Towns, campuses and housing companies pay crews to keep paving free of weeds, moss, leaves and light snow. They need an autonomous outdoor sweeping robot that brushes footpaths and squares by itself, close to walls and kerbs, while one person looks after several. It need not collect what it loosens.

The buyer runs the machines and pays for their repairs. Brushes must change without tools, and knocked or worn parts with hand tools. Passers-by must be able to stop the robot by hand or foot, and only a deliberate act may restart it. Without power it must stay put on a slope, yet one person must be able to free it and take it away.

We plan 100 robots a year. The maker assembles and tests in its own hall, with a small machine shop and printers. Regional suppliers cover castings, forgings, extrusions, welding, tube and sheet work, plastics, rubber, electronics and finishing.

| Need | Target or limit |
|---|---|
| Length × width × height, working | at most 780 × 750 × 360 mm |
| Mass | 20 kg |
| Swept width | at least 550 mm |
| Travel speed | at least 0.8 m/s |
| Slope, up and down | 10° |
| Work on one charge | 3 h at 150 W average |
| Supply | 25.6 V nominal |
| Depot charger (existing) | 29.2 V, 4 A, four-pole M12 plug with two contacts bridged; full within 8 h |
| Weather | IP65; −5 to 35 °C, also in full sun |
| Foot on the stop control | 300 N |
| Pull on the lifting point, robot hanging | 450 N |
| Production cost | 6,000 euros |

**Design reasoning**

**Loads to design for**

The pieces add up to an estimated 22.8 kg, or 224 N.
- Slope: 224 × sin 10° = 39 N along the path.
- Drop off a kerb: three times the weight on one wheel, 670 N.
- Kerb strike: the robot nears edges at 0.3 m/s, estimated at 600 N on each brush disc.
- A 300 N foot on the stop, and 450 N on the lifting point.

**Sweeping, standing and driving**

1. **Two disc brushes turn against each other ahead of the wheels.** One 550 mm disc would twist the robot with about 0.6 × 74 N × 0.24 m = 11 N m, which the wheels would have to fight. With two, the twists cancel. Each bristle ring is 315 mm across at the ground. With centres 318 mm apart they sweep 633 mm.

2. **The brushes carry the nose; there is no castor.** Ahead of the brushes, a 100 mm castor needs a swivel circle of some 150 mm, so 695 mm grows to 845, over the limit. Behind them, 110 mm ahead of the axle, it would take most of the weight, and worn tufts would lose the ground. Without it the nose sinks as the tufts wear.

3. **The battery lies flat over the axle.** The centre of mass is then an estimated 92 mm ahead of the axle and 172 mm high. Each brush bears 224 × 92 / 277 / 2 = 37 N and needs 0.6 × 37 × 0.13 m = 2.9 N m. Moving the 4.5 kg pack 100 mm forward adds 0.6 N m; downhill that makes 4.4, over the drive's rated 4.2. Standing with its 176 mm side upright, the pack alone would reach 381 mm, over the height limit.

4. **Each 250 mm wheel has its own drive, and steering is by speed difference.** A 40:1 gearmotor gives 5 N m rated at 75 rpm, and 10 at peak, of which the drivers allow 6. Two give 10 / 0.125 = 80 N, against 39 on the slope. A 15 mm shaft in two 6002 bearings takes the drop: 670 N × 26.5 mm gives 54 MPa, and three times that at the shoulder's notch is still under the steel's 190 at yield. The outer bearing sees 670 × 44.5 / 18 = 1.7 kN, of 2.85 static.

5. **Each brush has a flat 12:1 gearmotor above it,** with 4.2 N m rated at 167 rpm, and 8.4 at peak. Downhill a brush needs 3.8; at 10:1 the same motor would give only 3.5. The spindle runs in two 6003 bearings. The nose floor lies 32 mm below the deck's, so the disc hangs only 38 mm below the lower bearing. At deck level it would be 70 mm, and a 600 N strike would bend the spindle with 42 N m, not 23.

**A frame that can be repaired**

6. **Deck and crossmember are bent 3 mm aluminium, bolted across the step with a gusset each side.** A welded frame would need a jig, and be scrapped whole after a bad kerb strike.

7. **Hollow cast legs carry the wheels.** The motor sits inside, and its leads rise through a 20 mm way. Cast A356 gives this hollow shape with one core and a cheap pattern, which suits 200 legs a year.

8. **A bought nylon bow under the tail is the lifting point.** It is rated for 1,000 N. Hanging, each foot brings 450 N × 50 mm / 2 = 11 N m to the deck. On a bush of 6 mm radius that pulls 1.9 kN in its M6 screw. Two channels lead the moment forward along the deck.

**Closing a body with inexact edges**

9. **The cost aim decides the shells: thermoformed, not injection moulded.** At 100 a year, every 10,000 euros of tooling adds 100 euros to each robot in the first year. The cover is white ASA, for sunlight; the tub is ABS. Both are formed from 4 mm sheet to about 3.

10. **Sintered nylon flanges make the seam, not the trimmed edges.** They are bonded in a jig and squeeze a 7 mm sponge strip to 4.6 mm. Six pillars hold the cover, and an aluminium band holds its middle. Bushes carry the screws' load past the tub's floor, so only gaskets press it against the frame.

**Stopping, holding and freeing**

11. **A broad red cap on top presses a sealed switch.** After 4 mm it lands on its plinth, 0.5 mm before the plunger bottoms. A bridge under the cover leads the foot's 300 N into the deck, 150 N a leg if it lands in the middle. The switch drops a relay that only the start key on the tail can pull in again.

12. **Spring-applied brakes hold without current:** 2 × 0.2 × 40 / 0.125 = 128 N against 39. A key on the tail releases them while held, even with the main switch off. With a dead pack it takes its current from a spare battery at the charge socket.

**Heat and leads**

13. **A smooth plate under the belly helps shed heat without clogging.** Floor, shells, legs and plate pass an estimated 4.8 W/K, so 65 W of losses warm the inside air by 14 K in shade. An aluminium bracket leads the depth camera's heat to the crossmember.

14. **No cable runs outside.** The cover's leads end in one M12 plug on a half-metre loop, so it can be laid aside before unplugging. Each job on the boards has its own plug.

**Making**

- Shells: leaning walls for release; router-trimmed and drilled in a jig.
- Flanges, pillars, necks and the stop's cap, plinth and bridge: sintered PA12, which needs no tools and can follow the curved skin. Tub flanges, plinth and radome are painted to close their pores.
- Frame, straps, braces and band: laser-cut; bent where needed.
- Shafts and spindles: stainless 303, turned, broached, milled and ground. Cartridges, hubs and bushes: turned 6061.
- Legs: sand-cast with 1.5° draft and at least 1.5 mm of stock on the milled faces.
- Wheel centres: injection-moulded PA6-GF30. Milling each from a 210 mm blank would mostly make chips. EPDM tyres are cured on.
- Brush discs: turned and drilled polypropylene. Gaskets: cut sponge.
- Bought: gearmotors, bearings, seals, 25.6 V 20 Ah pack, cameras, computer and switches.

**Assembly and service**

1. Build the shafts into their cartridges; fit seals from outside.
2. Bond the flanges into the tub and fit the tail's switches and charge socket; lay in the bolted frame.
3. Bolt on handle, legs, brush drives and belly plate.
4. Fit boards, front camera, computer tray and battery.
5. Build up the cover, plug it in beside the tub, close it, and fit the band.
6. Fit wheels and brushes; test the stop circuit.

A brush comes off by one spring clip, a wheel by one M6 screw. A leg's four screws are reached from above, with the cover off and the leads beside the battery moved aside.

**Check against the brief**

- Size: met, about 695 × 653 × 321 mm with tips splayed.
- Mass: missed, about 22.8 kg. Nothing cheap saves 2.8 kg: will the buyer accept this?
- Swept width: met, 633 mm. A 3 mm gap between the rings closes only if the tips splay in work, and grows some 8 mm per 10 mm of wear; to be tested. At rest the wheels stand 6 mm outside the bristles, so sweeping close to walls and kerbs hangs on that splay too.
- Speed: met, π × 0.25 × 75 / 60 = 0.98 m/s.
- Slope: torque and brakes met; the tyres' grip on wet moss and snow is to be tested. Downhill the brushes need 3.8 N m: met by estimate, since the 12:1 gearheads raise the rated torque to 3.5 × 12 / 10 = 4.2 N m. That is barely a tenth over a guess: the bristles' friction and the gearheads' real torque are to be measured before the gearheads are ordered. Above 10:1 most planetary gearheads have two stages, so these may lose a little more and be longer than the 22 mm drawn. About 20 mm is free above the motors, though their leads would have to bend lower.
- Running time: 512 Wh × 0.9 / 150 W = 3.1 h, but only with a new, warm pack. Not shown at −5 °C or after ageing: the supplier's capacity figures must settle whether a larger pack is needed. Both brushes at full friction take 102 W before losses, so real work is to be tested.
- Supply and charging: met, 25.6 V; 20 Ah / 4 A = 5 h plus the final taper. The pack must not be charged below freezing: a relay on the main board opens the charging line while the pack is under 2 °C, so the 8 h hold only in a depot that is kept warmer.
- IP65 and −5 °C: to be tested.
- 35 °C in sun: missed. The depth camera is estimated to reach its 60 °C cut-off at 30 °C in full sun. Under a grey cover it would be 28: white takes up about 30% of the sunlight, grey 55%, and with the black band's share the sun adds some 5 K to the inside air, not 7. The inside must run another 5 K cooler: a fan that stirs the air inside has to be worked out and tested. If the camera's pictures stop, the controller stops the robot. It also does so for a pack over 55 °C, and the air round that would reach 35 + 19 = 54, so the pack needs those 5 K too.
- Foot on the stop: to be tested, also at the cap's edge. Stopping by hand: met, since even a press there moves the plunger 1.7 mm, and the contacts open after 1.
- Lifting point: to be tested; the deck is estimated at 145 MPa of 193.
- Tool-free brush change: met. Repair with hand tools: missed for single bonded parts and pressed-in bearings; a cracked shell takes its flanges with it. Shells, cartridges and the front window in its hood are therefore supplied ready-built, and exchanged with screws.
- Deliberate restart: met, though the relay latches, not the cap. As an emergency stop to ISO 13850 the button itself must latch: a latching switch has to be worked out.
- Freeing without power: met. A dead pack alone would leave the brakes locked, so each robot comes with a spare battery of 25.6 V and 1 Ah for the charge socket, not in the model yet. Its plug lacks the charger's bridge, so the charging relay stays open and the flat pack can't draw on it. The brakes take 2 × 4 = 8 W, so it lasts about 3 h. The crew must keep it charged and at hand. Taking the robot away isn't shown: with one hand on the key, the other drags the brushes, 0.6 × 74 = 44 N, and turns the gearheads; to be tested.
- Cost: not costed; to be summed against the 6,000 euros before release.
- Working by itself, one person to several: not shown; the software has to be written and tested.
- Weeds, moss, leaves and light snow: to be tested.

Two more points: a full-speed kerb strike, estimated just under 2,000 N a disc, brings the frame's flanges to yield. That stays open: stronger flanges or a bumper must be worked out before release. A stall at the gearmotors' peak torque would put 20 N m against 20.6 holding the nose down, and on a 10° climb only about 18.5, so the nose could lift. The drivers therefore hold each wheel to 6 N m: 12 against 18.5, and still 96 N for climbing.

The model that follows doesn't have the fan yet. The missing 5 K of cooling must be in before it is released.

design.py (build123d, millimetres) builds the pieces and their assembly, and ends with product, the parts list, where each made piece names the folder of its shop programs. Its other words: bodies: what moves as one, the first standing still; joins: how the copies of a body hold; joints: a tree, each at 0 in the pose drawn; holds_by: the pair that keeps a setting, or hand, or load; stops: copies that meet at the end of a range; couples: gears, screws, belts and cables; followers: pushed along until they touch; rolls: how it runs on the floor; springs: their two ends; cables: drawn only; order: each copy with the way it comes from, and how far; show: about six seconds of the product at work; along: threaded on before the wire is fixed; yearly: how many are made in a year; spec: the ratings, loads, sizes and flows of such a product; drives: what moves each axis; unit: two parts of one bought reducer or screw. Part 1 of 4:

FILE: design.py
"""Autonomous outdoor sweeping robot: two driven wheels, two disc brushes. X forward, Y left, Z up."""
import functools
import math

from build123d import *


# ---------------------------------------------------------------- axes
WHEEL_D, TYRE_W, RIM_D, WHEEL_Y = 250, 68, 206, 288
AXLE_Z = WHEEL_D / 2
BRUSH_X, BRUSH_Y = 277, 159
SIDES = (-1, 1)  # right, left; the left side is the mirror of the right

# ---------------------------------------------------------------- skin
WALL = 3  # formed from 4 mm sheet
TOP_Z, DECK_FLOOR_Z, NOSE_FLOOR_Z = 296, 176, 144
SEAM_GAP = 1.2
# The seam's flanges, as depths under the skin and heights over the middle of the gap. The tub's has a groove for the seal and a dam behind it, which also pilots the cover's.
# The seal is squeezed by 2.4 of its 7, and lies at least 3.5 wide under the cover's flange wherever the pilot's play of 2 lets that stand
GROOVE, GROOVE_FLOOR, SILL_FOOT, DAM, DAM_H, SEAM_SEAL = (5.5, 11.5), -4, -6, (13.5, 15.5), 6, (5.4, 7)
LEDGE_W, LEDGE_T, LEDGE_LEG, FLANGE_SPLITS, BOND = 11.5, 3, 8, (-130, 180), 0.08
# Stations of the left half
SEAM = [(412, 0, 196), (411, 55, 196), (404, 134, 196), (389, 193, 196), (362, 227, 196), (300, 231, 196), (225, 229, 196), (152, 225, 197), (100, 215, 210),
        (55, 202, 225), (10, 195, 234), (-30, 195, 235), (-110, 195, 238), (-150, 195, 239), (-232, 190, 240), (-234, 150, 240), (-234, 70, 240), (-234, 0, 240)]
# cover: shoulder (over the window it rises to a crisp brow), its round, belly of the flank, crease, its round, edge of the flat top
COVER = [
    ((409.5, 0, 233), 3, (399, 0, 256), (352, 0, 268), 14, (166, 0)),
    ((408.5, 55, 232), 3, (398, 52, 255), (352, 30, 267), 14, (166, 10)),
    ((401, 132, 214), 6, (394, 122, 250), (348, 56, 264), 14, (164, 20)),
    ((386, 190, 217), 4, (372, 168, 248), (335, 72, 264), 14, (160, 28)),
    ((358, 222, 223), 3, (338, 178, 251), (312, 77, 271), 10, (153, 33)),
    ((300, 226, 225), 3, (288, 165, 255), (276, 80, 278), 6, (142, 36)),
    ((225, 224, 227), 3, (224, 160, 262), (222, 84, 284), 4, (126, 39)),
    ((152, 221, 230), 3, (156, 158, 266), (160, 87, 289), 3, (104, 42)),
    ((100, 211, 237), 3, (102, 153, 267), (104, 92, 292), 3, (76, 48)),
    ((55, 200, 243), 3, (55, 149, 270), (55, 97, 295), 3, (45, 58)),
    ((10, 193, 249), 3, (10, 147, 272.5), (10, 101, 296), 3, (10, 70)),
    ((-30, 193, 249), 3, (-30, 147, 272.5), (-30, 101, 296), 3, (-30, 70)),
    ((-110, 193, 249), 3, (-110, 147, 272.5), (-110, 101, 296), 3, (-110, 70)),
    ((-150, 193, 249), 3, (-150, 147, 272.5), (-150, 101, 296), 3, (-140, 70)),
    ((-230, 188, 254), 3, (-217, 146, 276), (-205, 103, 296), 3, (-180, 70)),
    ((-232, 148, 254), 4, (-222, 112, 276), (-208, 76, 296), 4, (-182, 50)),
    ((-232, 70, 254), 4, (-222, 54, 276), (-208, 38, 296), 4, (-182, 25)),
    ((-232, 0, 254), 4, (-222, 0, 276), (-208, 0, 296), 4, (-182, 0))]
# tub: chine, its round, edge of the floor, its round
TUB = [
    ((407, 0, 169), 5, (362, 0, 144), 6),
    ((405, 55, 169), 5, (362, 55, 144), 6),
    ((393, 129, 162), 5, (362, 125, 144), 6),
    ((378, 185, 155), 5, (360, 174, 144), 6),
    ((354, 216, 154), 5, (344, 204, 144), 6),
    ((298, 220, 154), 5, (296, 209, 144), 6),
    ((225, 219, 154), 5, (225, 209, 144), 6),
    ((158, 216, 154), 5, (162, 204, 144), 6),
    ((104, 208, 173), 5, (108, 197, 163), 6),
    ((56, 196, 186), 5, (58, 187, 176), 6),
    ((10, 190, 186), 5, (14, 183, 176), 5),
    ((-30, 190, 186), 5, (-30, 183, 176), 5),
    ((-110, 190, 186), 5, (-110, 183, 176), 5),
    ((-150, 190, 186), 5, (-150, 183, 176), 5),
    ((-225, 184, 186), 5, (-217, 177, 176), 5),
    ((-227, 146, 186), 5, (-219, 142, 176), 5),
    ((-227, 70, 186), 5, (-219, 70, 176), 5),
    ((-227, 0, 186), 5, (-219, 0, 176), 5)]
RAMP = (7, 9)  # the stations between which the floor rises from the nose to the deck

# ---------------------------------------------------------------- outside fittings
BAND_X, BAND_W, BAND_T, BAND_BEND, BAND_FOOT_Z, BAND_PLAY = -70, 118, 1.5, 4, 212, 0.06
BAND_SCREW_Z, BAND_SCREWS, BAND_HOLE, BAND_CORNER, BAND_BREAK = 223, (BAND_X - 33, BAND_X + 33), 5.5, 6, 0.3
SPACER_D, SPACER_PLAY, SPACER_BACK, SPACER_ZS = 9, 0.4, 187.5, (213, 228.5)
WAIST, SHOULDER, CREASE = SEAM[11][1], COVER[11][0][1:], COVER[11][3][1:]
BAND_Y, BAND_TOP = WAIST + 0.2, TOP_Z + BAND_PLAY + BAND_T
RADOME_D, RADOME_H, RADOME_PLAY = 90, 24.5, 1.5  # it stands on the cover, in a hole of the band
RADOME_PCD, RADOME_GASKET, COAX_HOLE = 66, (77, 86), 9
STOP_X, CAP_L, CAP_W, CAP_BULGE, CAP_H, CAP_WALL, STOP_TRAVEL = 117, 78, 78, 5, 11, 2.5, 4
CAP_Z, PLINTH_H, PLINTH_FLOOR, STOP_HOLE = TOP_Z + STOP_TRAVEL + 0.5, CAP_H - CAP_WALL + 0.5, 3.5, 22.3  # IEC 60947-5-1 panel hole
STOP_SPRINGS, STOP_GUIDES = [(-27, 0), (27, 0), (0, -27), (0, 27)], [(x, y) for x in (-27, 27) for y in (-27, 27)]
PLINTH_PEGS, PLINTH_GASKET, PLUNGER_H, PLUNGER_TRAVEL = [(0, -15.5), (0, 15.5)], (35, 42), 9, 4.5
STOP_SPRING = dict(wire=0.6, outer=8, active_coils=5, free_length=14.5, fitted_length=9.5)
GUIDE_Z = 7  # the guide posts' ends over the cover
CAP_PLAY, STOP_WELL, GUTTER_W, GUTTER_FALL = 2, 32, 5, 1.3
BRIDGE_Y, BRIDGE_LEG, BRIDGE_WEB, BRIDGE_ARCH_Z, BRIDGE_PAD, BRIDGE_HOLE = 88, 12, 4, 258, (64, 72, 4), 40
BRIDGE_EYE, BRIDGE_EYE_Y, BRIDGE_EYE_Z = 10, 60, 280  # ways for the cover's leads
WINDOW_X, WINDOW_R, WINDOW_T, WINDOW_HALF, WINDOW_LOW, WINDOW_HIGH, WINDOW_TAB = 412, 750, 2, 74, 179, 221, (29, 2.5)
WINDOW_GAP, WINDOW_SEAL, HOUSING_X, CAMERA_Z, LAMP_Y = 2, 3, 372, 200, 59
CAMERA_X, CAMERA_BODY, CAMERA_SCREWS, CAMERA_EYES, PROJECTOR_Y = 382.8, (90, 25, 25), [(-22.5, 0), (22.5, 0)], (-32, 12, 33), -17
CAMERA_PLUG = (16, 9)  # way for the USB-C plug
BAFFLE_Y, BAFFLE_T = 45.5, 2  # walls between camera and lamps
SENSOR_GLASS = (12, 6)
SENSOR_OPENING = [(92, 185, 3), (104, 171, 14), (188, 168, 3), (178, 185, 3)]  # y, z and corner radius of the left one
# corner cameras, the left ones: place, turn from ahead, rise
LENSES = {"nose": ((352, 220, 217), 68, 12, 0.2), "tail": ((-223, 118, 270), 177, 15, 4.2)}
BEZEL_D, BEZEL_FACE, BEZEL_RING, BEZEL_L, LENS_THREAD, LENS_BOARD = 21, 23, 9.5, 20, 12, 14
TAIL_Z, TAIL_FITTINGS = 212, {"release": (-100, 22), "switch": (-45, 22), "socket": (20, 16), "vent": (58, 12), "start": (100, 22)}  # y and thread
TAIL_PLATE, FLATS, FLATS_PLAY = (236, 32, 2), {"switch": 20, "socket": 14.5}, 0.2  # across the flats of the threads that are worked by turning
GUARD, GUARD_WALL, START_TRAVEL = (70, 42, 18), 3, 2.5
HANDLE_X, HANDLE_Y, HANDLE_D, HANDLE_H, HANDLE_BEND, HANDLE_FOOT, HANDLE_THREAD = -168, 70, 20, 55, 24, 24, 12  # under the tail
FLOOR_DRAIN, FLOOR_DRAIN_D = (205, 120), 10  # the left one, in the lowest floor

# ---------------------------------------------------------------- frame, all
SHEET, BEND = 3, 4
DECK_Z, CROSS_Z = DECK_FLOOR_Z + WALL, NOSE_FLOOR_Z + WALL  # undersides
DECK_TOP, CROSS_TOP = DECK_Z + SHEET, CROSS_Z + SHEET
TURN = SHEET + BEND  # from a flange's outer face to the start of its bend
DECK_REAR, DECK_FRONT = -186, 226  # outer faces of the flanges
DECK_SIDE_Z, DECK_REAR_Z, DECK_FRONT_Z, DECK_REAR_HALF, DECK_FRONT_HALF, DECK_EAR, RELIEF = 220, 204, 152, 130, 170, 168, 4
DECK_WINDOWS = [(152, (76, 120)), (66, (40, 170)), (-90, (92, 112))]  # x and size
CROSS_END, CROSS_HALF, CROSS_FLANGE_Z, CROSS_SIDE_Z, CROSS_CORNER = 350, 200, 180, 177, 32
JOINT_Z, JOINT_YS = 164.5, (-150, -90, -30, 30, 90, 150)
# The side flanges of deck and crossmember stand on one line, which splays as the tub does, and a gusset ties them across the step. Their lengths are counted along it from the axle
SIDE_Y, SPLAY, DECK_SIDE, CROSS_SIDE = 178, 6, (-148, 215), (237, 300)
DECK_GUSSET_SCREWS, CROSS_GUSSET_SCREWS = [(x, 204) for x in (128, 166, 204)], [(x, 167) for x in (247, 269, 291)]
# A push of 500 N on each disc moves it 1.4 and gives about 50 MPa in flanges and gussets, of 193. The robot nears an edge at 0.3 m/s, where a strike gives 600 N; at full speed it would give under 2000
GUSSET_START, GUSSET_DEPTHS = 116, (32, 20)  # where it begins, and how far it reaches down the deck's flange and the crossmember's
BRACE_W, BRACE_H, BRACE_T, BRACE_STUD_X, BRACE_END = 24, 15, 2, -52, 10  # two channels lead the handle's moment forward to the axle
BEAM_HALF, BEAM_W, BEAM_H, BEAM_LIP, BEAM_STOP = 166, 72, 21, 66, (60, 20)  # the stops' width and height
LEG_SCREWS, LEG_SPIGOT_Y, LEG_SPIGOT_D = [(x, y) for x in (-19, 19) for y in (122, 146)], 156, 24
PILLARS, PILLAR_D = {"tail": (-165, 158, DECK_TOP), "waist": (200, 174, CROSS_Z), "nose": (338, 100, CROSS_TOP)}, 14  # x, y and foot of the left one
# The pack lies over the axle. That puts the 22.8 kg 92 ahead of it and 172 high: they hold the nose down with 20.6 N m, and each brush bears 37 N, for which it needs 2.9 N m.
BATTERY, PAD, BATTERY_PLAY, BATTERY_SOCKET_Z = (176, 232, 70), 2, 1, 30
LIP_Z = DECK_TOP + BEAM_H
BATTERY_TOP = LIP_Z + PAD + BATTERY[2]
STRAP_XS, STRAP_W, STRAP_T, STRAP_STUD_Y = (-53, 53), 25, 2, 135
STANDOFF_L, PCB = 8, 1.6
MAIN_BOARD, MAIN_AT, MAIN_HOLES = (110, 160), (152, 0), [(x, y) for x in (-50, 50) for y in (-75, 0, 75)]
DRIVER_BOARD, DRIVERS, DRIVER_HOLES = (76, 64), [(-130, 116), (172, 128)], [(x, y) for x in (-34, 34) for y in (-28, 28)]  # of the left wheel and the left brush
MAIN_PLUGS = {"battery": (-40, -38), "contactor": (-40, 38), "coil": (-42, 57), "stop": (-20, 52), "start": (-20, 60), "computer": (46, 19), "right lamp": (47, -36), "left lamp": (47, 36), "right range": (47, -55), "left range": (47, 55),
              "right brake": (-13, -49), "left brake": (-4, 57), "charger": (7.5, -68), "pack port": (-10, -68), "release": (-13, -56), "hub": (49, -22)}
FEED_XS, FEED_Y = {"supply": (-39, 26), "bus": (-25, 39)}, 71  # the drivers' plugs along the main board's left end; the right end is the same, turned round
DRIVER_PLUGS = {"supply": (-18, -26), "bus": (20, -26), "motor": (0, 25), "encoder": (19, 26)}
EARED_X, CONTACTOR_Y, FUSE_Y, EAR_PITCH = 110, 146, -146, 56
TRAY_X, TRAY, TRAY_T, BUFFER_H, BUFFERS = 282, (88, 212), 2, 15, [(x, y) for x in (-32, 32) for y in (-94, 94)]
BUFFER_Z = CROSS_TOP + 0.8  # on a washer
TRAY_Z = BUFFER_Z + BUFFER_H
MODULES = {"computer": (0, (79, 100), (58, 86)), "modem": (-77, (48, 40), (40, 32))}  # y, board, hole pattern
COMPUTER_PORTS = {"modem": -27, "camera": -9, "hub": 9, "supply": 27}
USB_HUB_X, USB_HUB, USB_PORTS, RECEIVER_X, RECEIVER, RECEIVER_PORT = -140, (44, 80, 12), (-24, 0, 24), 2, (44, 44, 10), 12  # both hang under the cover
COVER_SOCKET_Y, COVER_SOCKET_Z, SOCKET_TAB, COVER_PLUG_L = 45, 203, (32, 13), 45  # in the deck's rear flange; its tab's width, and its height over the socket
HOUSING_STUD_X = 336
HOUSING_STUDS, ARM_W, ARM_T, ARM_HEEL = [(HOUSING_STUD_X, -49), (HOUSING_STUD_X, 49)], 24, 10, 24
BRACKET_STUDS, BRACKET_W, BRACKET_KNEE_Z, BRACKET_SLOPE, BRACKET_CORNER, BRACKET_PLAY = [(HOUSING_STUD_X, -20), (HOUSING_STUD_X, 20)], 68, 176, 45, 3, 0.5  # the depth camera's bracket, between the arms
GASKET_T, GASKET_GAP, GASKET_GRIP = 3, 2, 0.5  # closed-cell sponge; bushes set its gap and carry the screws' load past it and the tub
LEG_BUSH_D, NECK_BUSH_D, NECK_BUSH_FLANGE, NECK_ORING = 12, 8, (12, 2), (44, 2.5)
PILLAR_BUSH_D, PILLAR_BUSH_FLANGE = 8, (16, 2)
THERMAL_PAD, COMPUTER_PAD, PAD_GAP = (44, 14, 6), (34, 58, 6), 5
CLIP_WAY, CLIP_WALL, CLIP_ZS, TOP_CLIPS, FLANK_CLIP = (16, 6), 1.5, (224, 246), [(-90, -62), (10, -60), (10, 60)], (245, 115)  # on the straps' legs, and under the cover
# Belly sink, from the middle of its pad under the crossmember: a smooth plate, level with the discs and 44 over them, and 25 from the hubs. In the brushes' draught it passes about 0.6 W/K,
# the floor that the frame lies on 0.6, the shells 2.9 and the legs 0.7: with 65 W lost inside, the air there is about 14 K over the day's, and 19 K in the sun
SINK_XS, SINK_BASE, SINK_CORNER = (-83, 43), 8, 13
SINK_PAD, SINK_STEP, SINK_PLAY, SINK_LAND = (60, 174, 5), WALL + GASKET_GAP, 1.5, 10
SINK_SCREWS, SINK_THREAD = [(x, y) for x in (-22, 22) for y in (-72, -42, 42, 72)], 5.8

# ---------------------------------------------------------------- drives: z runs from the gearhead's face toward wheel or brush
# The wheel gearmotor is of the short kind that is sold for robot joints: a flat outrunner on two thin planetary stages, about 50 long without its brake
WHEEL_UNIT = dict(shaft=15, bearing=32, width=9, ring=20.4, span=18, seal=26, clip=1.2, groove=33.7, barrel=39, flange=82, thick=8,  # 6002-2RS, DIN 472, DIN 3760
                  gear_pcd=46, gear_screw=3, mount_pcd=70, gear=52, gear_l=28, motor=52, motor_l=21, brake_l=11, ratio=40)
BRUSH_UNIT = dict(shaft=17, bearing=35, width=10, ring=22.8, span=25, seal=30, clip=1.5, groove=37, barrel=44, flange=80, thick=10,  # 6003-2RS, DIN 472, DIN 3760
                  gear_pcd=56, gear_screw=4, mount_pcd=66, gear=70, gear_l=22, motor=90, motor_l=28, brake_l=0, ratio=12)
BEARING_Z, SHAFT_Z, HEX, HEX_DEEP, ENCODER_L = 7, 4, 8, 12, 4
SEAL_W, SEAL_RIB, SEAL_LEAD, SEAL_CONE = 7, 2, 1, 2.5  # the shafts lead into their seals on cones, 2 under the track at their start: DIN 3760
BRAKE_D, LEAD_OUTLET = 37, (14, 5, 6)
PRESS, SLIP, SLEEVE_WALL = 0.01, 0.03, 2  # on the diameter: bearing seats k5 and M7; seal tracks and hub seats f7
KEY, KEY_L, KEY_DEEP, KEY_HUB = 5, 16, 3, 2.3  # DIN 6885 A
WHEEL_FACE_Y, WHEEL_SHAFT_END, HUB_BORE = 232, 66, 14  # both kinds of hub sit on this diameter, under the seals' tracks
WHEEL_KEY_Z = WHEEL_SHAFT_END - 2 - KEY_L / 2
HEX_PILOT, HEX_PILOT_DEEP, END_THREAD, END_HOLE, COUNTERBORE = 8, 15, 14, 18, 4.5
LEG_HALF, LEG_INNER, LEG_END, LEG_OUTER, LEG_PAD = 31, 110, 162, 207, 178  # half its length in x; the rest are distances from the middle plane
LEG_TOP, LEG_PAD_T, LEG_SPIGOT_H, LEG_PILOT, LEG_STOCK, LEG_DRAFT = DECK_FLOOR_Z - GASKET_GAP - AXLE_Z, 16, 13, 10, 1.5, 1.5
LEG_ORING, LEG_THREAD, FLANGE_THREAD, CABLE_WAY = (56, 2), 11, 9.2, 20  # the way passes the largest plug of the motor's leads, 18 x 4.5
LEG_SEAM = 177  # a bead round the leg
BRUSH_FACE_Z = CROSS_TOP + BRUSH_UNIT["thick"]
SPINDLE_SHOULDER, SPINDLE_CLIP, SPINDLE_PIN, SPINDLE_END = 55, 79, 85.7, 91
SPINDLE_GROOVE, PIN_HOLE, SHIM = (13.4, 1.1), 3.7, (20, 1)  # DIN 471, DIN 11024, DIN 988
BRUSH_KEY_Z = SPINDLE_SHOULDER + 3 + KEY_L / 2

# ---------------------------------------------------------------- wheel: z = 0 at the shaft's end
HUB_D, HUB_NOSE, HUB_RECESS, HUB_WEB = 38, 6, 22, 4
HUB_FLANGE, HUB_SEAT, HUB_THICK, HUB_BODY, HUB_DEEP, HUB_PCD = 70, -7, 5, 32, 20, 58
WHEEL_MID = WHEEL_Y - WHEEL_FACE_Y - WHEEL_SHAFT_END
SPOKES, SPOKE_FORK, DISH_Z, DISH_FLAT, DISH_RISE, RIB_H, RIM_W = 6, 9.5, 2, 34, 13, 2.2, 65
TREAD_COUNT, TREAD_DEEP, TREAD_RIB, TREAD_SHARE, CROWN, SHOULDER_R = 44, 2, 7, 0.48, 5, 10
DISH_T, BEAD_W, BEAD_H, RIM_DRAFT, WHEEL_PLAY = 3, 10, 1.2, 1, 0.15
DISH_FILLET, DISH_BEND, WEB_FILLET, BOSS_FILLET = DISH_T / 2, 10, 1.2, 0.8  # the dish runs into rim and hub, and webs and bosses into the dish, without a notch

# ---------------------------------------------------------------- brush, heights over the ground
DISC_D, DISC_T, DISC_Z, DISC_GROOVES = 254, 20, 75, (5, 9, 13)
DISC_RECESS, DISC_RECESS_H, SOCKET_BOSS, PLUG_AF, PLUG_L = 136, 8, 40, 24, 18
SOCKET_D, SOCKET_T, SOCKET_PCD, SOCKET_PILOT = 82, 4, 72, 3.2
COLLAR_D, COLLAR_FOOT, COLLAR_RIM, COLLAR_TOP, NECK_Z = 84, 58, 114, 123, 124
NECK_RING, NECK_FLARE = 9, 7
NECK_SEAT, DRAIN_D, DRAIN_Z, DRAIN_R = 136, 4, 7.5, 24
COLLAR_Z = DISC_Z + DISC_T + SOCKET_T
TUFT_ROWS = [(119, 44, 0), (101, 38, 0.5), (83, 32, 0)]  # radius, count, stagger
TUFT_HOLE, TUFT_DEEP, TUFT_ROOT, TUFT_SQUEEZE = 7, 13, 12.5, 0.06
TUFT_FLARE, TUFT_LAG, TUFT_DS = 22, 20, (10.5, 13.5, 15.5, 16.5)  # at work the tips splay 10 further, and the two brushes run into each other

# ---------------------------------------------------------------- standard parts
CLEARANCE = {3: 3.4, 4: 4.5, 5: 5.5, 6: 6.6}
PITCH = {3: 0.5, 4: 0.7, 5: 0.8, 6: 1}
CLINCH = {5: (6.4, 8.7)}  # shank, body
WASHER = {3: (3.2, 9, 0.8), 4: (4.3, 9, 0.8), 5: (5.3, 10, 1), 6: (6.4, 12, 1.6)}  # bore, outside, thickness
SEALING_RING = {3: (3.5, 6, 1), 5: (5.2, 9, 1)}  # DIN 7603 A
BONDED_SEAL = (4.9, 6.2, 8.6, 1)  # inside of the lip, inside and outside of the steel ring, thickness
PANEL_NUT = {12: (1.5, 15, 2.8), 16: (1.5, 19, 5), 22: (1, 25, 3)}  # pitch, across flats, thickness
PANEL_HOLE, PANEL_CORD = {12: 12.2, 16: 16.2, 22: STOP_HOLE}, {12: 1.5, 16: 1.5, 22: 1.5}  # for each thread: the hole in the wall, the O-ring's cord
STANDOFF_D, INSERT_D, INSERT_DEEP = 4.2, 5, 9.5
LOW = (Align.CENTER, Align.CENTER, Align.MIN)
CUT = Mode.SUBTRACT


def toward(a, b, run):
    return a + (b - a).normalized() * run


def both_sides(half):
    """The stations all round, from those of the left half."""
    return half + [[Vector(p.X, -p.Y, p.Z) for p in rib] for rib in half[-2:0:-1]]


def cover_net():
    """For each station the section from the seam to the flat top: points on the skin, with a control point between each two."""
    half = []
    for seam, (shoulder, r1, belly, crease, r2, top) in zip(SEAM, COVER):
        rim, p, m, q, top = Vector(seam) + (0, 0, SEAM_GAP / 2), Vector(shoulder), Vector(belly), Vector(crease), Vector(*top, TOP_Z)
        crown = Vector((q.X + top.X) / 2, (q.Y + top.Y) / 2, TOP_Z)
        a = toward(p, rim, r1)
        half.append([rim, (rim + a) / 2, a, p, toward(p, m, r1), m, toward(q, m, r2), q, toward(q, crown, r2), crown, top])
    return both_sides(half)


def tub_net():
    """The same from the seam down to the floor."""
    half = []
    for seam, (chine, r1, edge, r2) in zip(SEAM, TUB):
        rim, p, q = Vector(seam) - (0, 0, SEAM_GAP / 2), Vector(chine), Vector(edge)
        a, b, c = toward(p, rim, r1), toward(p, q, r1), toward(q, p, r2)
        half.append([rim, (rim + a) / 2, a, p, b, (b + c) / 2, c, q, toward(q, Vector(q.X - (p.X - q.X) * (abs(q.X) > 200), q.Y - (p.Y - q.Y), q.Z), r2)])
    return both_sides(half)


def mitre(a, b):
    return (a + b) / (1 + a.dot(b))


def moved_in(net, depth, up):
    """The net of the surface that lies depth inside; its rim keeps its height. up: 1 for the cover, -1 for the tub."""
    count, last = len(net), len(net[0]) - 1

    def normal(j, i):  # halfway between two stations
        a, b = net[j % count], net[(j + 1) % count]
        across = a[min(i + 1, last)] + b[min(i + 1, last)] - a[max(i - 1, 0)] - b[max(i - 1, 0)]
        return ((b[i] - a[i]).cross(across) * up).normalized()

    def outward(j, i):  # a control point moves further than the skin, since the curve passes inside it
        a, b = (mitre(normal(k, i - 1), normal(k, i + 1)) if i % 2 else normal(k, i) for k in (j - 1, j))
        way = mitre(a.normalized(), b.normalized())
        return way * (b.length / way.length ** 0.25)

    out = []
    for j, rib in enumerate(net):
        ways = [outward(j, i) for i in range(last + 1)]
        down = rib[1] - rib[0]
        ways[0] -= down * (ways[0].Z / down.Z)
        moved = [p - way * depth for p, way in zip(rib, ways)]
        if not RAMP[0] <= min(j, count - j) <= RAMP[1] or up > 0:
            moved[last] = Vector(moved[last].X, moved[last].Y, rib[last].Z - up * depth)
        elif min(j, count - j) in RAMP:
            moved[last] = Vector(moved[last].X, moved[last].Y, rib[last].Z + depth)
        moved[1] = (moved[0] + moved[2]) / 2
        out.append(moved)
    return out


def span(net, j, i):
    """The three control points of line i at station j."""
    before, here, after = (net[k % len(net)][i] for k in (j - 1, j, j + 1))
    return [(before + here) / 2, here, (here + after) / 2]


def patches(net, step=2):
    """Lofts the sections of a net from station to station; the patches meet without a kink."""
    return [Face.make_bezier_surface([span(net, j, k) for k in range(i, i + step + 1)]) for j in range(len(net)) for i in range(0, len(net[0]) - 1, step)]


def level(net, stations):
    edges = [Edge.make_bezier(*span(net, j, -1)) for j in stations]
    return Face(Wire(edges if len(edges) == len(net) else [*edges, Edge.make_line(edges[-1] @ 1, edges[0] @ 0)]))


def skin(net, up):
    """All faces of cover (up = 1) or tub (-1): the sides, and the flat top or the two floors with the ramp between them."""
    if up > 0:
        return [*patches(net), level(net, range(len(net)))]
    ramp = [Face.make_bezier_surface([span(net, j, -1), span(net, -j, -1)[::-1]]) for j in range(RAMP[0], RAMP[1] + 1)]
    return [*patches(net), *ramp, level(net, range(1 - RAMP[0], RAMP[0])), level(net, range(RAMP[1] + 1, len(net) - RAMP[1]))]


@functools.cache
def net_at(up, depth):
    net = cover_net() if up > 0 else tub_net()
    return moved_in(net, depth, up) if depth else net


@functools.cache
def wall(up, outer=0, inner=WALL):
    """The wall of cover or tub between two depths under the skin."""
    a, b = net_at(up, outer), net_at(up, inner)
    return Solid(Shell([*skin(a, up), *skin(b, up), *patches([[p[0], q[0]] for p, q in zip(a, b)], 1)]))


def hit(up, depth, start, way):
    """The plane that touches the skin, depth inside, where a line first meets it; its z points squarely out of the skin."""
    point, normal = min(wall(up, depth, depth + 1).find_intersection_points(Axis(start, way)), key=lambda found: (found[0] - Vector(start)).length)
    return Plane(point, x_dir=Vector(0, 0, 1).cross(normal), z_dir=normal)


# ================================================================ features
def rod(d, low, high, at=((0, 0),), mode=Mode.ADD):
    with Locations(*[(x, y, low) for x, y in at]):
        Cylinder(d / 2, high - low, align=LOW, mode=mode)


def bore(d, low, high, at=((0, 0),)):
    rod(d, low, high, at, CUT)


def block(xs, ys, zs, mode=Mode.ADD):
    with Locations((sum(xs) / 2, sum(ys) / 2, sum(zs) / 2)):
        Box(abs(xs[1] - xs[0]), abs(ys[1] - ys[0]), abs(zs[1] - zs[0]), mode=mode)


def around(pcd, count, start=0.0):
    return [(pcd / 2 * math.cos(a), pcd / 2 * math.sin(a)) for a in (math.radians(start + 360 * k / count) for k in range(count))]


def corners(size, x=0, y=0):
    return [(x + i * size[0] / 2, y + j * size[1] / 2) for i in SIDES for j in SIDES]


def mirrored(spots):
    return [(x, side * y) for side in SIDES for x, y in spots]


def outline(points, plane=Plane.XZ):
    """A closed sketch through points; a third number rounds that corner."""
    with BuildSketch(plane) as sketch:
        with BuildLine():
            Polyline(*[p[:2] for p in points], close=True)
        make_face()
        for x, y, radius in (p for p in points if len(p) > 2):
            fillet(sketch.vertices().sort_by_distance((x, y, 0))[0], radius)
    return sketch.sketch


def spun(points):
    """A plain piece of revolution, from its (r, z) profile."""
    with BuildPart() as piece:
        revolve(outline(points), Axis.Z)
    return piece.part


def tube(inner, outer, low, high):
    return spun([(inner / 2, low), (outer / 2, low), (outer / 2, high), (inner / 2, high)])


def bent(line, thick, radius, plane):
    """The section of a sheet that is bent along a middle line."""
    ways = [(Vector(b) - Vector(a)).normalized() for a, b in zip(line, line[1:])]
    faces = []
    for side in SIDES:
        points = []
        for k, point in enumerate(line):
            a, b = ways[max(k - 1, 0)], ways[min(k, len(ways) - 1)]
            p = Vector(point) + mitre(Vector(-a.Y, a.X), Vector(-b.Y, b.X)) * (side * thick / 2)
            points.append((p.X, p.Y, radius + thick * (a.cross(b).Z * side < 0)) if 0 < k < len(ways) else (p.X, p.Y))
        faces += points[::side]
    return outline(faces, plane)


def facing(at, way):
    return Location(Plane(at, z_dir=way))


# ================================================================ shells
@functools.cache
def window_outline(grow=0.0):
    """The front window as seen from ahead, in (y, z)."""
    half, (tab, rise) = WINDOW_HALF, WINDOW_TAB
    with BuildSketch() as sketch:
        with BuildLine():
            Polyline((half, WINDOW_HIGH - 5), (half, WINDOW_LOW), (tab + 6, WINDOW_LOW), (tab, WINDOW_LOW + rise), (-tab, WINDOW_LOW + rise), (-tab - 6, WINDOW_LOW), (-half, WINDOW_LOW), (-half, WINDOW_HIGH - 5))
            ThreePointArc((-half, WINDOW_HIGH - 5), (0, WINDOW_HIGH), (half, WINDOW_HIGH - 5))
        make_face()
        fillet(sketch.vertices().filter_by(lambda v: abs(v.X) < half - 1), 5)
        fillet(sketch.vertices().group_by(Axis.Y)[-1], 19)
        fillet(sketch.vertices().filter_by(lambda v: abs(v.X) > half - 0.01 and v.Y < WINDOW_LOW + 1), 13)
        if grow:
            offset(amount=grow)
    return sketch.sketch.face()


def forward(face, start=HOUSING_X - 10, end=WINDOW_X + 10):
    """A (y, z) outline drawn out along x."""
    return Solid.extrude(Plane.YZ.offset(start) * face, (end - start, 0, 0))


def behind_window(depth):
    """All that lies more than depth behind the window's face."""
    return Solid.make_cylinder(WINDOW_R - depth, 100, Plane((WINDOW_X - WINDOW_R, 0, WINDOW_LOW - 30), x_dir=(-1, 0, 0), z_dir=(0, 0, 1)))


def sensor_opening(side, grow=0.0):
    with BuildSketch() as sketch:
        add(outline([(side * y, z, radius) for y, z, radius in SENSOR_OPENING][::-side], Plane.XY))
        if grow:
            offset(amount=grow)
    return sketch.sketch.face()


@functools.cache
def lens_place(end, side):
    """z points out of the corner camera; the origin lies under the bezel's rim."""
    (x, y, z), turn, rise, proud = LENSES[end]
    turn, rise = math.radians(turn), math.radians(rise)
    way = Vector(math.cos(turn) * math.cos(rise), side * math.sin(turn) * math.cos(rise), math.sin(rise))
    return Plane(hit(1, 0, Vector(x, side * y, z) + way * 50, -way).origin + way * proud, x_dir=Vector(0, 0, 1).cross(way), z_dir=way)


def lens_places():
    return [lens_place(end, side) for end in LENSES for side in SIDES]


@functools.cache
def tail_place(name):
    return hit(-1, 0, (-300, TAIL_FITTINGS[name][0], TAIL_Z), (1, 0, 0))


def cover_holes():
    """Where, which way and how wide."""
    top = [((STOP_X, 0), STOP_HOLE), *(((STOP_X + x, y), CLEARANCE[3]) for x, y in PLINTH_PEGS), ((BAND_X, 0), COAX_HOLE), *(((BAND_X + x, y), CLEARANCE[4]) for x, y in around(RADOME_PCD, 3))]
    return [(Vector(*at, TOP_Z), Vector(0, 0, -1), d) for at, d in top] + [(p.origin, -p.z_dir, BEZEL_D + 0.1) for p in lens_places()]


def neck_screws():
    return [(BRUSH_X + x, side * BRUSH_Y + y) for side in SIDES for x, y in around(BRUSH_UNIT["mount_pcd"], 4, 45)]


def floor_holes(leg=CLEARANCE[6], neck=CLEARANCE[5], pillar=CLEARANCE[4]):
    """x, y and diameter of the holes that the frame shares with the tub's floors."""
    return [*((*at, leg) for at in mirrored([*LEG_SCREWS, (HANDLE_X, HANDLE_Y)])), *((*at, LEG_SPIGOT_D + 0.5) for at in mirrored([(0, LEG_SPIGOT_Y)])), *((*at, neck) for at in neck_screws()),
            *((*at, pillar) for at in mirrored([p[:2] for p in PILLARS.values()])), *((*at, BRUSH_UNIT["barrel"] + 1) for at in mirrored([(BRUSH_X, BRUSH_Y)]))]


def tub_holes():
    return [*floor_holes(LEG_BUSH_D + 1, NECK_BUSH_D + 1, PILLAR_BUSH_D + 1), *((*at, FLOOR_DRAIN_D) for at in mirrored([FLOOR_DRAIN]))]


def wall_holes():
    band = [(Vector(x, side * WAIST, BAND_SCREW_Z), Vector(0, -side, 0), SPACER_D + SPACER_PLAY) for side in SIDES for x in BAND_SCREWS]
    return band + [(tail_place(name).origin, -tail_place(name).z_dir, PANEL_HOLE[d]) for name, (_, d) in TAIL_FITTINGS.items()]


def sink_outline(grow=0.0):
    """The sink's pad as seen from above."""
    length, width, radius = SINK_PAD
    with BuildSketch() as sketch:
        RectangleRounded(length + 2 * grow, width + 2 * grow, radius + grow)
    return sketch.sketch.face()


def drills(holes, deep):
    return [Solid.make_cylinder(d / 2, deep + 2, Plane(at - way * 2, z_dir=way)) for at, way, d in holes]


def make_cover():
    with BuildPart() as cover:
        add(wall(1))
        add([forward(window_outline(WINDOW_GAP)), *drills(cover_holes(), 16)], mode=CUT)
    return cover.part


def make_tub():
    with BuildPart() as tub:
        add(wall(-1))
        add([forward(window_outline(WINDOW_GAP)), *(forward(sensor_opening(side)) for side in SIDES), *drills(wall_holes(), 8)], mode=CUT)
        add([Solid.make_cylinder(d / 2, WALL + 2, Plane((x, y, (DECK_FLOOR_Z if x < DECK_FRONT / 2 else NOSE_FLOOR_Z) - 1))) for x, y, d in tub_holes()], mode=CUT)
        extrude(Pos(BRUSH_X, 0, NOSE_FLOOR_Z - 1) * sink_outline(SINK_PLAY), WALL + 2, mode=CUT)
    return tub.part


def at_seam(depth, rise):
    """A line round the body, by its control points: depth inside the skin, rise over the middle of the seam's gap."""
    return [a[0] + (b[0] - a[0]) * (depth / WALL) + (0, 0, SEAM_GAP / 2 + rise) for a, b in zip(net_at(-1, 0), net_at(-1, WALL))]


def at_wall(up, run, depth=WALL + BOND):
    """The same on the inside of cover or tub, run from its edge, or as far as the wall is straight."""
    return [toward(rib[0], rib[2], min(run, (rib[2] - rib[0]).length)) for rib in net_at(up, depth)]


def seam_ring(lines):
    """A closed section, swept round the seam."""
    return Solid(Shell(patches([list(rib) for rib in zip(*lines, lines[0])], 1)))


@functools.cache
def seam_flange(up):
    """All round, inside the edge of cover or tub."""
    edge, (outer, inner), (foot, back) = up * SEAM_GAP / 2, GROOVE, DAM
    if up > 0:
        return seam_ring([at_wall(1, 0), at_seam(LEDGE_W, edge), at_seam(LEDGE_W, edge + LEDGE_T), at_wall(1, LEDGE_LEG, WALL + 1.5), at_wall(1, LEDGE_LEG)])
    section = [(outer, edge), (outer, GROOVE_FLOOR), (inner, GROOVE_FLOOR), (inner, edge), (foot, edge), (foot, DAM_H - 2), (back - 1, DAM_H), (back, DAM_H), (back, edge - 2), (foot - 0.5, SILL_FOOT)]
    return seam_ring([at_wall(-1, 0), *(at_seam(*point) for point in section), at_wall(-1, edge - SILL_FOOT)])


def make_flange(up, name):
    """One of the three lengths on the right. All six are bonded to the shell and to each other in the pillars' jig, which sets their height, so that the trimmed edge doesn't."""
    (rear, front), half = FLANGE_SPLITS, BOND / 2
    xs, inner = {"nose": ((front + half, WINDOW_X + 10), WINDOW_HALF + WINDOW_GAP), "waist": ((rear + half, front - half), 0), "tail": ((-WINDOW_X, rear - half), half)}[name]
    with BuildPart() as flange:
        add(seam_flange(up))
        block(xs, (-WHEEL_Y, -inner), (NOSE_FLOOR_Z, TOP_Z), Mode.INTERSECT)
    return flange.part


@functools.cache
def make_right_nose_tub_flange():
    return make_flange(-1, "nose")


def make_left_nose_tub_flange():
    return mirror(make_right_nose_tub_flange(), Plane.XZ)


@functools.cache
def make_right_waist_tub_flange():
    return make_flange(-1, "waist")


def make_left_waist_tub_flange():
    return mirror(make_right_waist_tub_flange(), Plane.XZ)


@functools.cache
def make_right_tail_tub_flange():
    return make_flange(-1, "tail")


def make_left_tail_tub_flange():
    return mirror(make_right_tail_tub_flange(), Plane.XZ)


@functools.cache
def make_right_nose_cover_flange():
    return make_flange(1, "nose")


def make_left_nose_cover_flange():
    return mirror(make_right_nose_cover_flange(), Plane.XZ)


@functools.cache
def make_right_waist_cover_flange():
    return make_flange(1, "waist")


def make_left_waist_cover_flange():
    return mirror(make_right_waist_cover_flange(), Plane.XZ)


@functools.cache
def make_right_tail_cover_flange():
    return make_flange(1, "tail")


def make_left_tail_cover_flange():
    return mirror(make_right_tail_cover_flange(), Plane.XZ)


def make_seam_seal():
    """A sponge strip in the groove of the tub's flanges, drawn at its free height, as far into the groove's floor as into the cover's flange."""
    (wide, high), middle, low = SEAM_SEAL, sum(GROOVE) / 2, (GROOVE_FLOOR + SEAM_GAP / 2 - SEAM_SEAL[1]) / 2
    with BuildPart() as seal:
        add(seam_ring([at_seam(middle + i * wide / 2, low + k * high) for i, k in ((-1, 0), (1, 0), (1, 1), (-1, 1))]))
        add(forward(window_outline(WINDOW_SEAL - 0.5)), mode=CUT)
    return seal.part


def make_floor_drain():
    """A grommet with a duckbill, which lets water out and none in. z = 0 under the floor."""
    r, tip = FLOOR_DRAIN_D / 2, -10
    with BuildPart() as drain:
        revolve(outline([(r - 2, WALL + 0.8), (r, WALL + 0.8), (r + 0.6, WALL), (r, WALL), (r, 0), (r + 3, 0), (r + 3, -1.5), (r - 0.5, -1.5), (r - 0.5, tip), (0, tip), (0, tip + 2), (r - 2, -1.5)]), Axis.Z)
        for side in SIDES:
            extrude(outline([(side * r, -2), (side * r, tip), (side * 0.8, tip)]), r, both=True, mode=CUT)
    return drain.part


def band_line():
    """The band's middle line in (y, z): over the top, down the flanks and across the seam."""
    slope = math.atan2(CREASE[1] - SHOULDER[1], SHOULDER[0] - CREASE[0])
    out = BAND_PLAY + BAND_T / 2
    top, y = (CREASE[0] + out * math.tan(slope / 2), TOP_Z + out), BAND_Y + BAND_T / 2
    left = [top, (y, top[1] - (y - top[0]) * math.tan(slope) + 0.3), (y, BAND_FOOT_Z)]
    return [(-y, z) for y, z in left[::-1]] + left


def make_band():
    with BuildPart() as band:
        extrude(bent(band_line(), BAND_T, BAND_BEND, Plane.YZ), BAND_W / 2, both=True)
        fillet(band.edges().filter_by(Axis.Y).group_by(Axis.Z)[0], BAND_CORNER)
        chamfer(band.faces().filter_by(Axis.X).edges().filter_by(lambda edge: edge.length > 2 * BAND_T), BAND_BREAK)  # hands meet the cut edge: it is broken all round, on both faces
        bore(RADOME_D + RADOME_PLAY, TOP_Z - 1, TOP_Z + 3)
        with BuildSketch(Plane.XZ):
            with Locations(*[(x - BAND_X, BAND_SCREW_Z) for x in BAND_SCREWS]):
                Circle(BAND_HOLE / 2)
        extrude(amount=BAND_Y + 5, both=True, mode=CUT)
    return band.part


@functools.cache
def make_right_band_spacer():
    """A bar that is bonded inside the tub's wall and moves with it. The band bears on its two spigots, whose holes are blind."""
    xs, boss = [x - BAND_X for x in BAND_SCREWS], BAND_Y - INSERT_DEEP - 2.5
    pegs = lambda d, start, end: [Solid.make_cylinder(d / 2, end - start, Plane((x, -start, BAND_SCREW_Z), z_dir=(0, -1, 0))) for x in xs]
    with BuildPart() as spacer:
        block((xs[0] - 12, xs[1] + 12), (-SPACER_BACK, -WAIST), SPACER_ZS)
        add(pegs(SPACER_D + 3, boss, SPACER_BACK + 1))
        add(wall(-1, -8, WALL + 0.08).moved(Pos(-BAND_X, 0, 0)), mode=CUT)
        add(pegs(SPACER_D, SPACER_BACK, BAND_Y))
        add(pegs(INSERT_D, BAND_Y - INSERT_DEEP, BAND_Y + 1), mode=CUT)
    return spacer.part


def make_left_band_spacer():
    return mirror(make_right_band_spacer(), Plane.XZ)


def make_pillar(name, side):
    """Bonded under the cover in a jig that sets the seam's gap; a screw from below draws it down."""
    x, y, foot = PILLARS[name]
    top = hit(1, 0, (x, y, TOP_Z + 20), (0, 0, -1)).origin.Z - foot - WALL
    with BuildPart() as pillar:
        revolve(outline([(2.5, 0), (PILLAR_D / 2 - 0.5, 0), (PILLAR_D / 2, 0.5), (PILLAR_D / 2, top - 32), (12, top - 14), (12, top + 12), (4, top + 12), (4, 14), (2.5, 12)]), Axis.Z)
        add(wall(1, -22, WALL + 0.08).moved(Pos(-x, -side * y, -foot)), mode=CUT)
    return pillar.part.solids().sort_by(Axis.Z)[0]


def make_right_tail_pillar():
    return make_pillar("tail", -1)


def make_left_tail_pillar():
    return mirror(make_right_tail_pillar(), Plane.XZ)


def make_right_waist_pillar():
    return make_pillar("waist", -1)


def make_left_waist_pillar():
    return mirror(make_right_waist_pillar(), Plane.XZ)


def make_right_nose_pillar():
    return make_pillar("nose", -1)


def make_left_nose_pillar():
    return mirror(make_right_nose_pillar(), Plane.XZ)

def pillar_bush_profile():
    """From the end that lies on the frame or the pillar. It takes the screw's load past the tub's floor, which only the gasket on its flange presses."""
    r, (flange, thick), seat = PILLAR_BUSH_D / 2, PILLAR_BUSH_FLANGE, WALL + GASKET_GAP
    return [(r - 0.3, 0), (r, 0.3), (r, seat), (flange / 2, seat), (flange / 2, seat + thick)]


def make_pillar_bush():
    return make_bush(pillar_bush_profile(), CLEARANCE[4])


def make_pillar_gasket():
    return tube(PILLAR_BUSH_D - GASKET_GRIP, PILLAR_BUSH_FLANGE[0], 0, GASKET_T)


def make_handle():
    """z = 0 on its feet, which stand on two bushes under the deck."""
    feet, reach = mirrored([(0, HANDLE_Y)]), HANDLE_H - HANDLE_D / 2
    with BuildPart() as handle:
        with BuildLine(Plane.YZ) as path:
            FilletPolyline((-HANDLE_Y, 0), (-HANDLE_Y, -reach), (HANDLE_Y, -reach), (HANDLE_Y, 0), radius=HANDLE_BEND)
        with BuildSketch():
            with Locations(feet[0]):
                Circle(HANDLE_D / 2)
        sweep(path=path.line)
        rod(HANDLE_FOOT, -4, 0, feet)
        bore(6, -HANDLE_THREAD, 0, feet)
    return handle.part


def make_handle_gasket():
    return tube(LEG_BUSH_D - GASKET_GRIP, HANDLE_FOOT, 0, GASKET_T)


# ================================================================ window, cameras and sensors
def make_window():
    with BuildPart() as window:
        add(forward(window_outline()))
        add(behind_window(0), mode=Mode.INTERSECT)
        add(behind_window(WINDOW_T), mode=CUT)
    return window.part


def make_camera_housing():
    """A hood behind the window, on two arms. Two walls reach the pane and give each lamp a cell of its own."""
    back, screws = HOUSING_X + 3, [(y, CAMERA_Z) for y, _ in CAMERA_SCREWS]
    with BuildSketch() as cells:
        add(window_outline(-3))
        with Locations(*[(side * (BAFFLE_Y + BAFFLE_T / 2), CAMERA_Z) for side in SIDES]):
            Rectangle(BAFFLE_T, 2 * (WINDOW_HIGH - WINDOW_LOW), mode=CUT)
    with BuildPart() as housing:
        add(forward(window_outline(), HOUSING_X))
        add(behind_window(WINDOW_T + 0.08), mode=Mode.INTERSECT)
        for x, y in HOUSING_STUDS:
            arm = [(x - ARM_HEEL, CROSS_TOP), (CROSS_END, CROSS_TOP), (back + 14, WINDOW_LOW - 3), (back + 14, WINDOW_LOW + 2), (HOUSING_X - 6, WINDOW_LOW + 2), (x + 9, CROSS_TOP + ARM_T, 2), (x - ARM_HEEL, CROSS_TOP + ARM_T)]
            extrude(outline(arm, Plane.XZ.offset(-y)), ARM_W / 2, both=True)
        add([forward(cell, back) for cell in cells.faces()], mode=CUT)
        with BuildSketch(Plane.YZ.offset(back)):  # posts that bring the camera and its bracket up to the pane
            with Locations(*screws):
                Circle(5)
        extrude(amount=CAMERA_X - SHEET - back)
        with BuildSketch(Plane.XY.offset(BRACKET_KNEE_Z)):  # slot in the floor, for the bracket
            with Locations((CAMERA_X - SHEET / 2, 0)):
                Rectangle(SHEET + 2 * BRACKET_PLAY, BRACKET_W + 2 * BRACKET_PLAY)
        extrude(amount=CAMERA_Z - CAMERA_BODY[1] / 2 - BRACKET_KNEE_Z, mode=CUT)
        bore(CLEARANCE[5], CROSS_TOP, CROSS_TOP + ARM_T, HOUSING_STUDS)  # room to centre the window in its opening
        with BuildSketch(Plane.YZ.offset(HOUSING_X)):
            with Locations(*screws):
                Circle(CLEARANCE[3] / 2)
            with Locations((0, CAMERA_Z)):
                SlotOverall(*CAMERA_PLUG)
            with Locations((-LAMP_Y, CAMERA_Z), (LAMP_Y, CAMERA_Z)):
                Circle(3)
        extrude(amount=CAMERA_X - HOUSING_X, mode=CUT)
    return housing.part


def bracket_line():
    x, foot = CAMERA_X - SHEET / 2, CROSS_TOP + SHEET / 2
    run = (BRACKET_KNEE_Z - foot) / math.tan(math.radians(BRACKET_SLOPE))
    return [(HOUSING_STUD_X - ARM_HEEL, foot), (x - run, foot), (x, BRACKET_KNEE_Z), (x, CAMERA_Z + CAMERA_BODY[1] / 2)]


def make_camera_bracket():
    """It leads the depth camera's heat out of the hood into the crossmember, and lies on thermal paste at both ends."""
    with BuildPart() as bracket:
        extrude(bent(bracket_line(), SHEET, BEND, Plane.XZ), BRACKET_W / 2, both=True)
        fillet(bracket.edges().filter_by(Axis.Z).group_by(Axis.X)[0] + bracket.edges().filter_by(Axis.X).group_by(Axis.Z)[-1], BRACKET_CORNER)
        bore(CLEARANCE[5], CROSS_TOP, CROSS_TOP + SHEET, BRACKET_STUDS)  # it follows the hood when the window is centred
        with BuildSketch(Plane.YZ.offset(CAMERA_X)):
            with Locations((0, CAMERA_Z)):
                SlotOverall(*CAMERA_PLUG)
                with Locations(*CAMERA_SCREWS):
                    Circle(CLEARANCE[4] / 2)  # room for the scatter of two bends
        extrude(amount=-SHEET, mode=CUT)
    return bracket.part


def make_window_seal():
    with BuildPart() as seal:
        add(forward(window_outline(WINDOW_SEAL)))
        add(behind_window(1), mode=Mode.INTERSECT)
        add([behind_window(13), forward(window_outline(0.02))], mode=CUT)
    return seal.part


def make_depth_camera():
    """z points ahead; two M3 holes 45 apart in its back."""
    width, height, depth = CAMERA_BODY
    with BuildPart() as camera:
        with BuildSketch():
            SlotOverall(width, height)
        extrude(amount=depth)
        fillet(camera.edges().group_by(Axis.Z)[-1], 2)
        bore(3, 0, 4, CAMERA_SCREWS)
        bore(9, depth - 1, depth, [(x, 0) for x in (*CAMERA_EYES, PROJECTOR_Y)])
    return camera.part


def make_projector_gasket():
    """Between camera and pane, it keeps the projector's light from the lenses."""
    return tube(10, 18, 0, GASKET_T)


def make_lamp():
    return spun([(0, 0), (9, 0), (9, 12), (10, 14), (10, 24), (8.5, 24), (3, 17), (0, 19)])


@functools.cache
def sensor_place(side):
    """On the back of the sensor pane; z points into the robot."""
    p = hit(-1, WALL + 4, (WINDOW_X + 20, side * 135, 177), (-1, 0, 0))
    return Plane(p.origin, x_dir=p.x_dir, z_dir=-p.z_dir)


@functools.cache
def make_right_sensor_pane():
    with BuildPart() as pane:
        add(wall(-1, WALL + 0.08, WALL + 2))
        add(forward(sensor_opening(-1, 4), HOUSING_X - 14), mode=Mode.INTERSECT)
        with BuildSketch(sensor_place(-1)):  # seat of the range sensor
            RectangleRounded(24, 13, 2)
        extrude(amount=-2.8)
        with BuildSketch(sensor_place(-1)):  # opening for its cover glass
            Rectangle(*(size + 0.5 for size in SENSOR_GLASS))
        extrude(amount=-6, mode=CUT)
    return pane.part


def make_left_sensor_pane():
    return mirror(make_right_sensor_pane(), Plane.XZ)


def make_range_sensor():
    with BuildPart() as sensor:
        Box(21, 12, 5, align=LOW)
        Box(*SENSOR_GLASS, 3.6, align=(Align.CENTER, Align.CENTER, Align.MAX))
        block((-4, 4), (-2.5, 2.5), (5, 9))
    return sensor.part


def bezel_profile():
    """Outside and inside, from the face back, where a rim stands round a sunk ring. The bore is the M12 x 0.5 lens mount, with a recess for an O-ring under the lens's collar."""
    r, face, bore_r, back = BEZEL_D / 2, BEZEL_FACE / 2, LENS_THREAD / 2, 2 - BEZEL_L
    recess = [(x, back + z) for x, z in seal_recess(LENS_THREAD)[::-1]]
    return [(face - 0.8, 2), (face, 1.2), (face, 0), (r, 0), (r, back + 0.8), (r - 0.8, back)], [(BEZEL_RING, 2), (BEZEL_RING, 1.2), (8.2, 1.2), (7, 0), (bore_r, 0), *recess]


def make_bezel():
    outside, inside = bezel_profile()
    return spun(outside + inside[::-1])


def make_corner_camera():
    """Its board passes the cover's hole: it is screwed into the bezel first, and the two are bonded in with the board's edge level."""
    r, half = LENS_THREAD / 2, LENS_BOARD / 2
    with BuildPart() as camera:
        revolve(outline([(0, 0.8), (3, 0.5), (5.2, -0.2), (r, -0.6), (r, 2 - BEZEL_L), (9.5, 2 - BEZEL_L), (9.5, -2 - BEZEL_L), (0, -2 - BEZEL_L)]), Axis.Z)
        block((-half, half), (-half, half), (-3.6 - BEZEL_L, -2 - BEZEL_L))
        block((-4, 4), (-2, 2), (-7 - BEZEL_L, -3.6 - BEZEL_L))
    return camera.part


# ================================================================ antenna and stop button
def make_radome():
    r, seat = RADOME_D / 2, RADOME_GASKET[1] / 2 + 0.3
    recess = [(r - 8, GASKET_GAP), (seat, GASKET_GAP), (seat, 0)]  # for the gasket
    with BuildPart() as radome:
        revolve(outline([*recess, (r, 0), (r - 1, RADOME_H, 10), (31.5, RADOME_H), (31.5, RADOME_H - 1), (30, RADOME_H - 1), (30, RADOME_H), (0, RADOME_H),
                         (0, RADOME_H - 3), (r - 4, RADOME_H - 3, 6), (r - 3.4, 7), (r - 8, 4.5)]), Axis.Z)
        rod(10, 0, RADOME_H - 3, around(RADOME_PCD, 3))
        bore(INSERT_D, 0, 12, around(RADOME_PCD, 3))
        with Locations(Rot(0, 0, -18) * Pos(35.5, 0, RADOME_H - 0.4) * Rot(0, 14, 0)):  # drain of the ring groove
            Box(10, 2, 2, mode=CUT)
    return radome.part


def make_radome_gasket():
    return tube(*RADOME_GASKET, 0, GASKET_T)


def make_antenna():
    with BuildPart() as antenna:
        rod(52, 0, 6)
        block((-18, 18), (-18, 18), (6, 11))
        block((-12.5, 12.5), (-12.5, 12.5), (11, 15))
        rod(6, -10, 0)
    return antenna.part


def cap_outline(inset):
    x, y = CAP_L / 2 - inset, CAP_W / 2 - inset
    with BuildSketch() as sketch:
        with BuildLine():
            Line((x, -y), (x, y))
            ThreePointArc((x, y), (0, y + CAP_BULGE), (-x, y))
            Line((-x, y), (-x, -y))
            ThreePointArc((-x, -y), (0, -y - CAP_BULGE), (x, -y))
        make_face()
        fillet(sketch.vertices(), 7 - inset)
    return sketch.sketch


def make_stop_cap():
    """z = 0 on the cover. It floats on its springs; pressed at an edge, it rocks about the far screws and still moves the plunger by 1.7."""
    low = CAP_Z - TOP_Z
    top, under = low + CAP_H, low + CAP_H - CAP_WALL
    with BuildPart() as cap:
        extrude(Pos(0, 0, low) * cap_outline(0), CAP_H)
        chamfer(cap.edges().group_by(Axis.Z)[-1], 2)
        extrude(Pos(0, 0, low) * cap_outline(CAP_WALL), under - low, mode=CUT)
        with BuildSketch(Plane.XY.offset(top)):  # grip dents
            with GridLocations(26, 24, 2, 3):
                SlotOverall(12, 6)
        extrude(amount=-1, mode=CUT)
        rod(7, GUIDE_Z, under, STOP_GUIDES)
        bore(4, GUIDE_Z, under, STOP_GUIDES)
        rod(6, under - 3, under, STOP_SPRINGS)
        rod(12, PLINTH_FLOOR + PLUNGER_H, under)
    return cap.part


def make_stop_plinth():
    """Held by the switch's nut. The cap lands on it before the plunger bottoms. No water stands in it: four gutters fall from the switch's well through the springs' pockets to the edge, and each guide's pocket has a scupper."""
    well, edge = STOP_WELL / 2 - 1, CAP_L / 2 + CAP_BULGE
    gutter = [(well, PLINTH_FLOOR), (edge, PLINTH_FLOOR - GUTTER_FALL), (edge, PLINTH_H), (well, PLINTH_H)]
    with BuildPart() as plinth:
        extrude(cap_outline(CAP_WALL + CAP_PLAY), PLINTH_H)
        chamfer(plinth.edges().group_by(Axis.Z)[-1], 0.8)
        rod(3, 0.5 - WALL, 0, PLINTH_PEGS)
        add(tube(PLINTH_GASKET[0] - 0.4, PLINTH_GASKET[1] + 0.4, 0, GASKET_GAP), mode=CUT)
        bore(7.6, 0, PLINTH_H, STOP_GUIDES)
        bore(10.4, 0, GUIDE_Z, STOP_GUIDES)
        bore(STOP_SPRING["outer"] + 1, PLINTH_FLOOR, PLINTH_H, STOP_SPRINGS)
        bore(STOP_WELL, PLINTH_FLOOR, PLINTH_H)
        bore(STOP_HOLE, 0, PLINTH_FLOOR)
        for k in range(4):
            extrude(outline(gutter, Plane.XZ.rotated((0, 0, 90 * k))), GUTTER_W / 2, both=True, mode=CUT)
        for x, y in STOP_GUIDES:
            block((x, math.copysign(edge, x)), (y - GUTTER_W / 2, y + GUTTER_W / 2), (0, GUIDE_Z - 2), CUT)
    return plinth.part


def make_plinth_gasket():
    return tube(*PLINTH_GASKET, 0, GASKET_T)


def make_stop_bridge():
    """z = 0 on the deck. It is bonded under the plinth in the pillars' jig and straddles the main board, so that a foot on the cap is borne by the frame."""
    high, arch, leg, wide = TOP_Z - DECK_TOP, BRIDGE_ARCH_Z - DECK_TOP, BRIDGE_LEG / 2, BRIDGE_HOLE / 2 + 1
    rhombus = lambda x, tip, y: outline([(x, -14), (x, 14), (tip, y), (-tip, y), (-x, 14), (-x, -14), (-tip, -y), (tip, -y)], Plane.XY)
    with BuildPart() as bridge:
        extrude(rhombus(wide + BRIDGE_WEB, leg, BRIDGE_Y + leg), high)
        extrude(rhombus(wide, leg - 1, BRIDGE_Y - leg - BRIDGE_WEB), high, mode=CUT)
        extrude(outline([(leg - BRIDGE_Y, -1), (BRIDGE_Y - leg, -1), (BRIDGE_Y - leg, arch, 18), (leg - BRIDGE_Y, arch, 18)], Plane.YZ), BRIDGE_HOLE, both=True, mode=CUT)
        chamfer(bridge.edges().group_by(Axis.Z)[0], 1.5)
        add(drills([(Vector(-wide, side * BRIDGE_EYE_Y, BRIDGE_EYE_Z - DECK_TOP), Vector(1, 0, 0), BRIDGE_EYE) for side in SIDES], 2 * wide), mode=CUT)
        with BuildSketch(Plane.XY.offset(high)):
            RectangleRounded(*BRIDGE_PAD[:2], 6)
            Circle(BRIDGE_HOLE / 2, mode=CUT)  # for the spanner on the switch's nut
        extrude(amount=-WALL - BRIDGE_PAD[2])
        add(wall(1, -22, WALL + 0.08).moved(Pos(-STOP_X, 0, -DECK_TOP)), mode=CUT)
    return bridge.part.solids().sort_by(Axis.Z)[0]
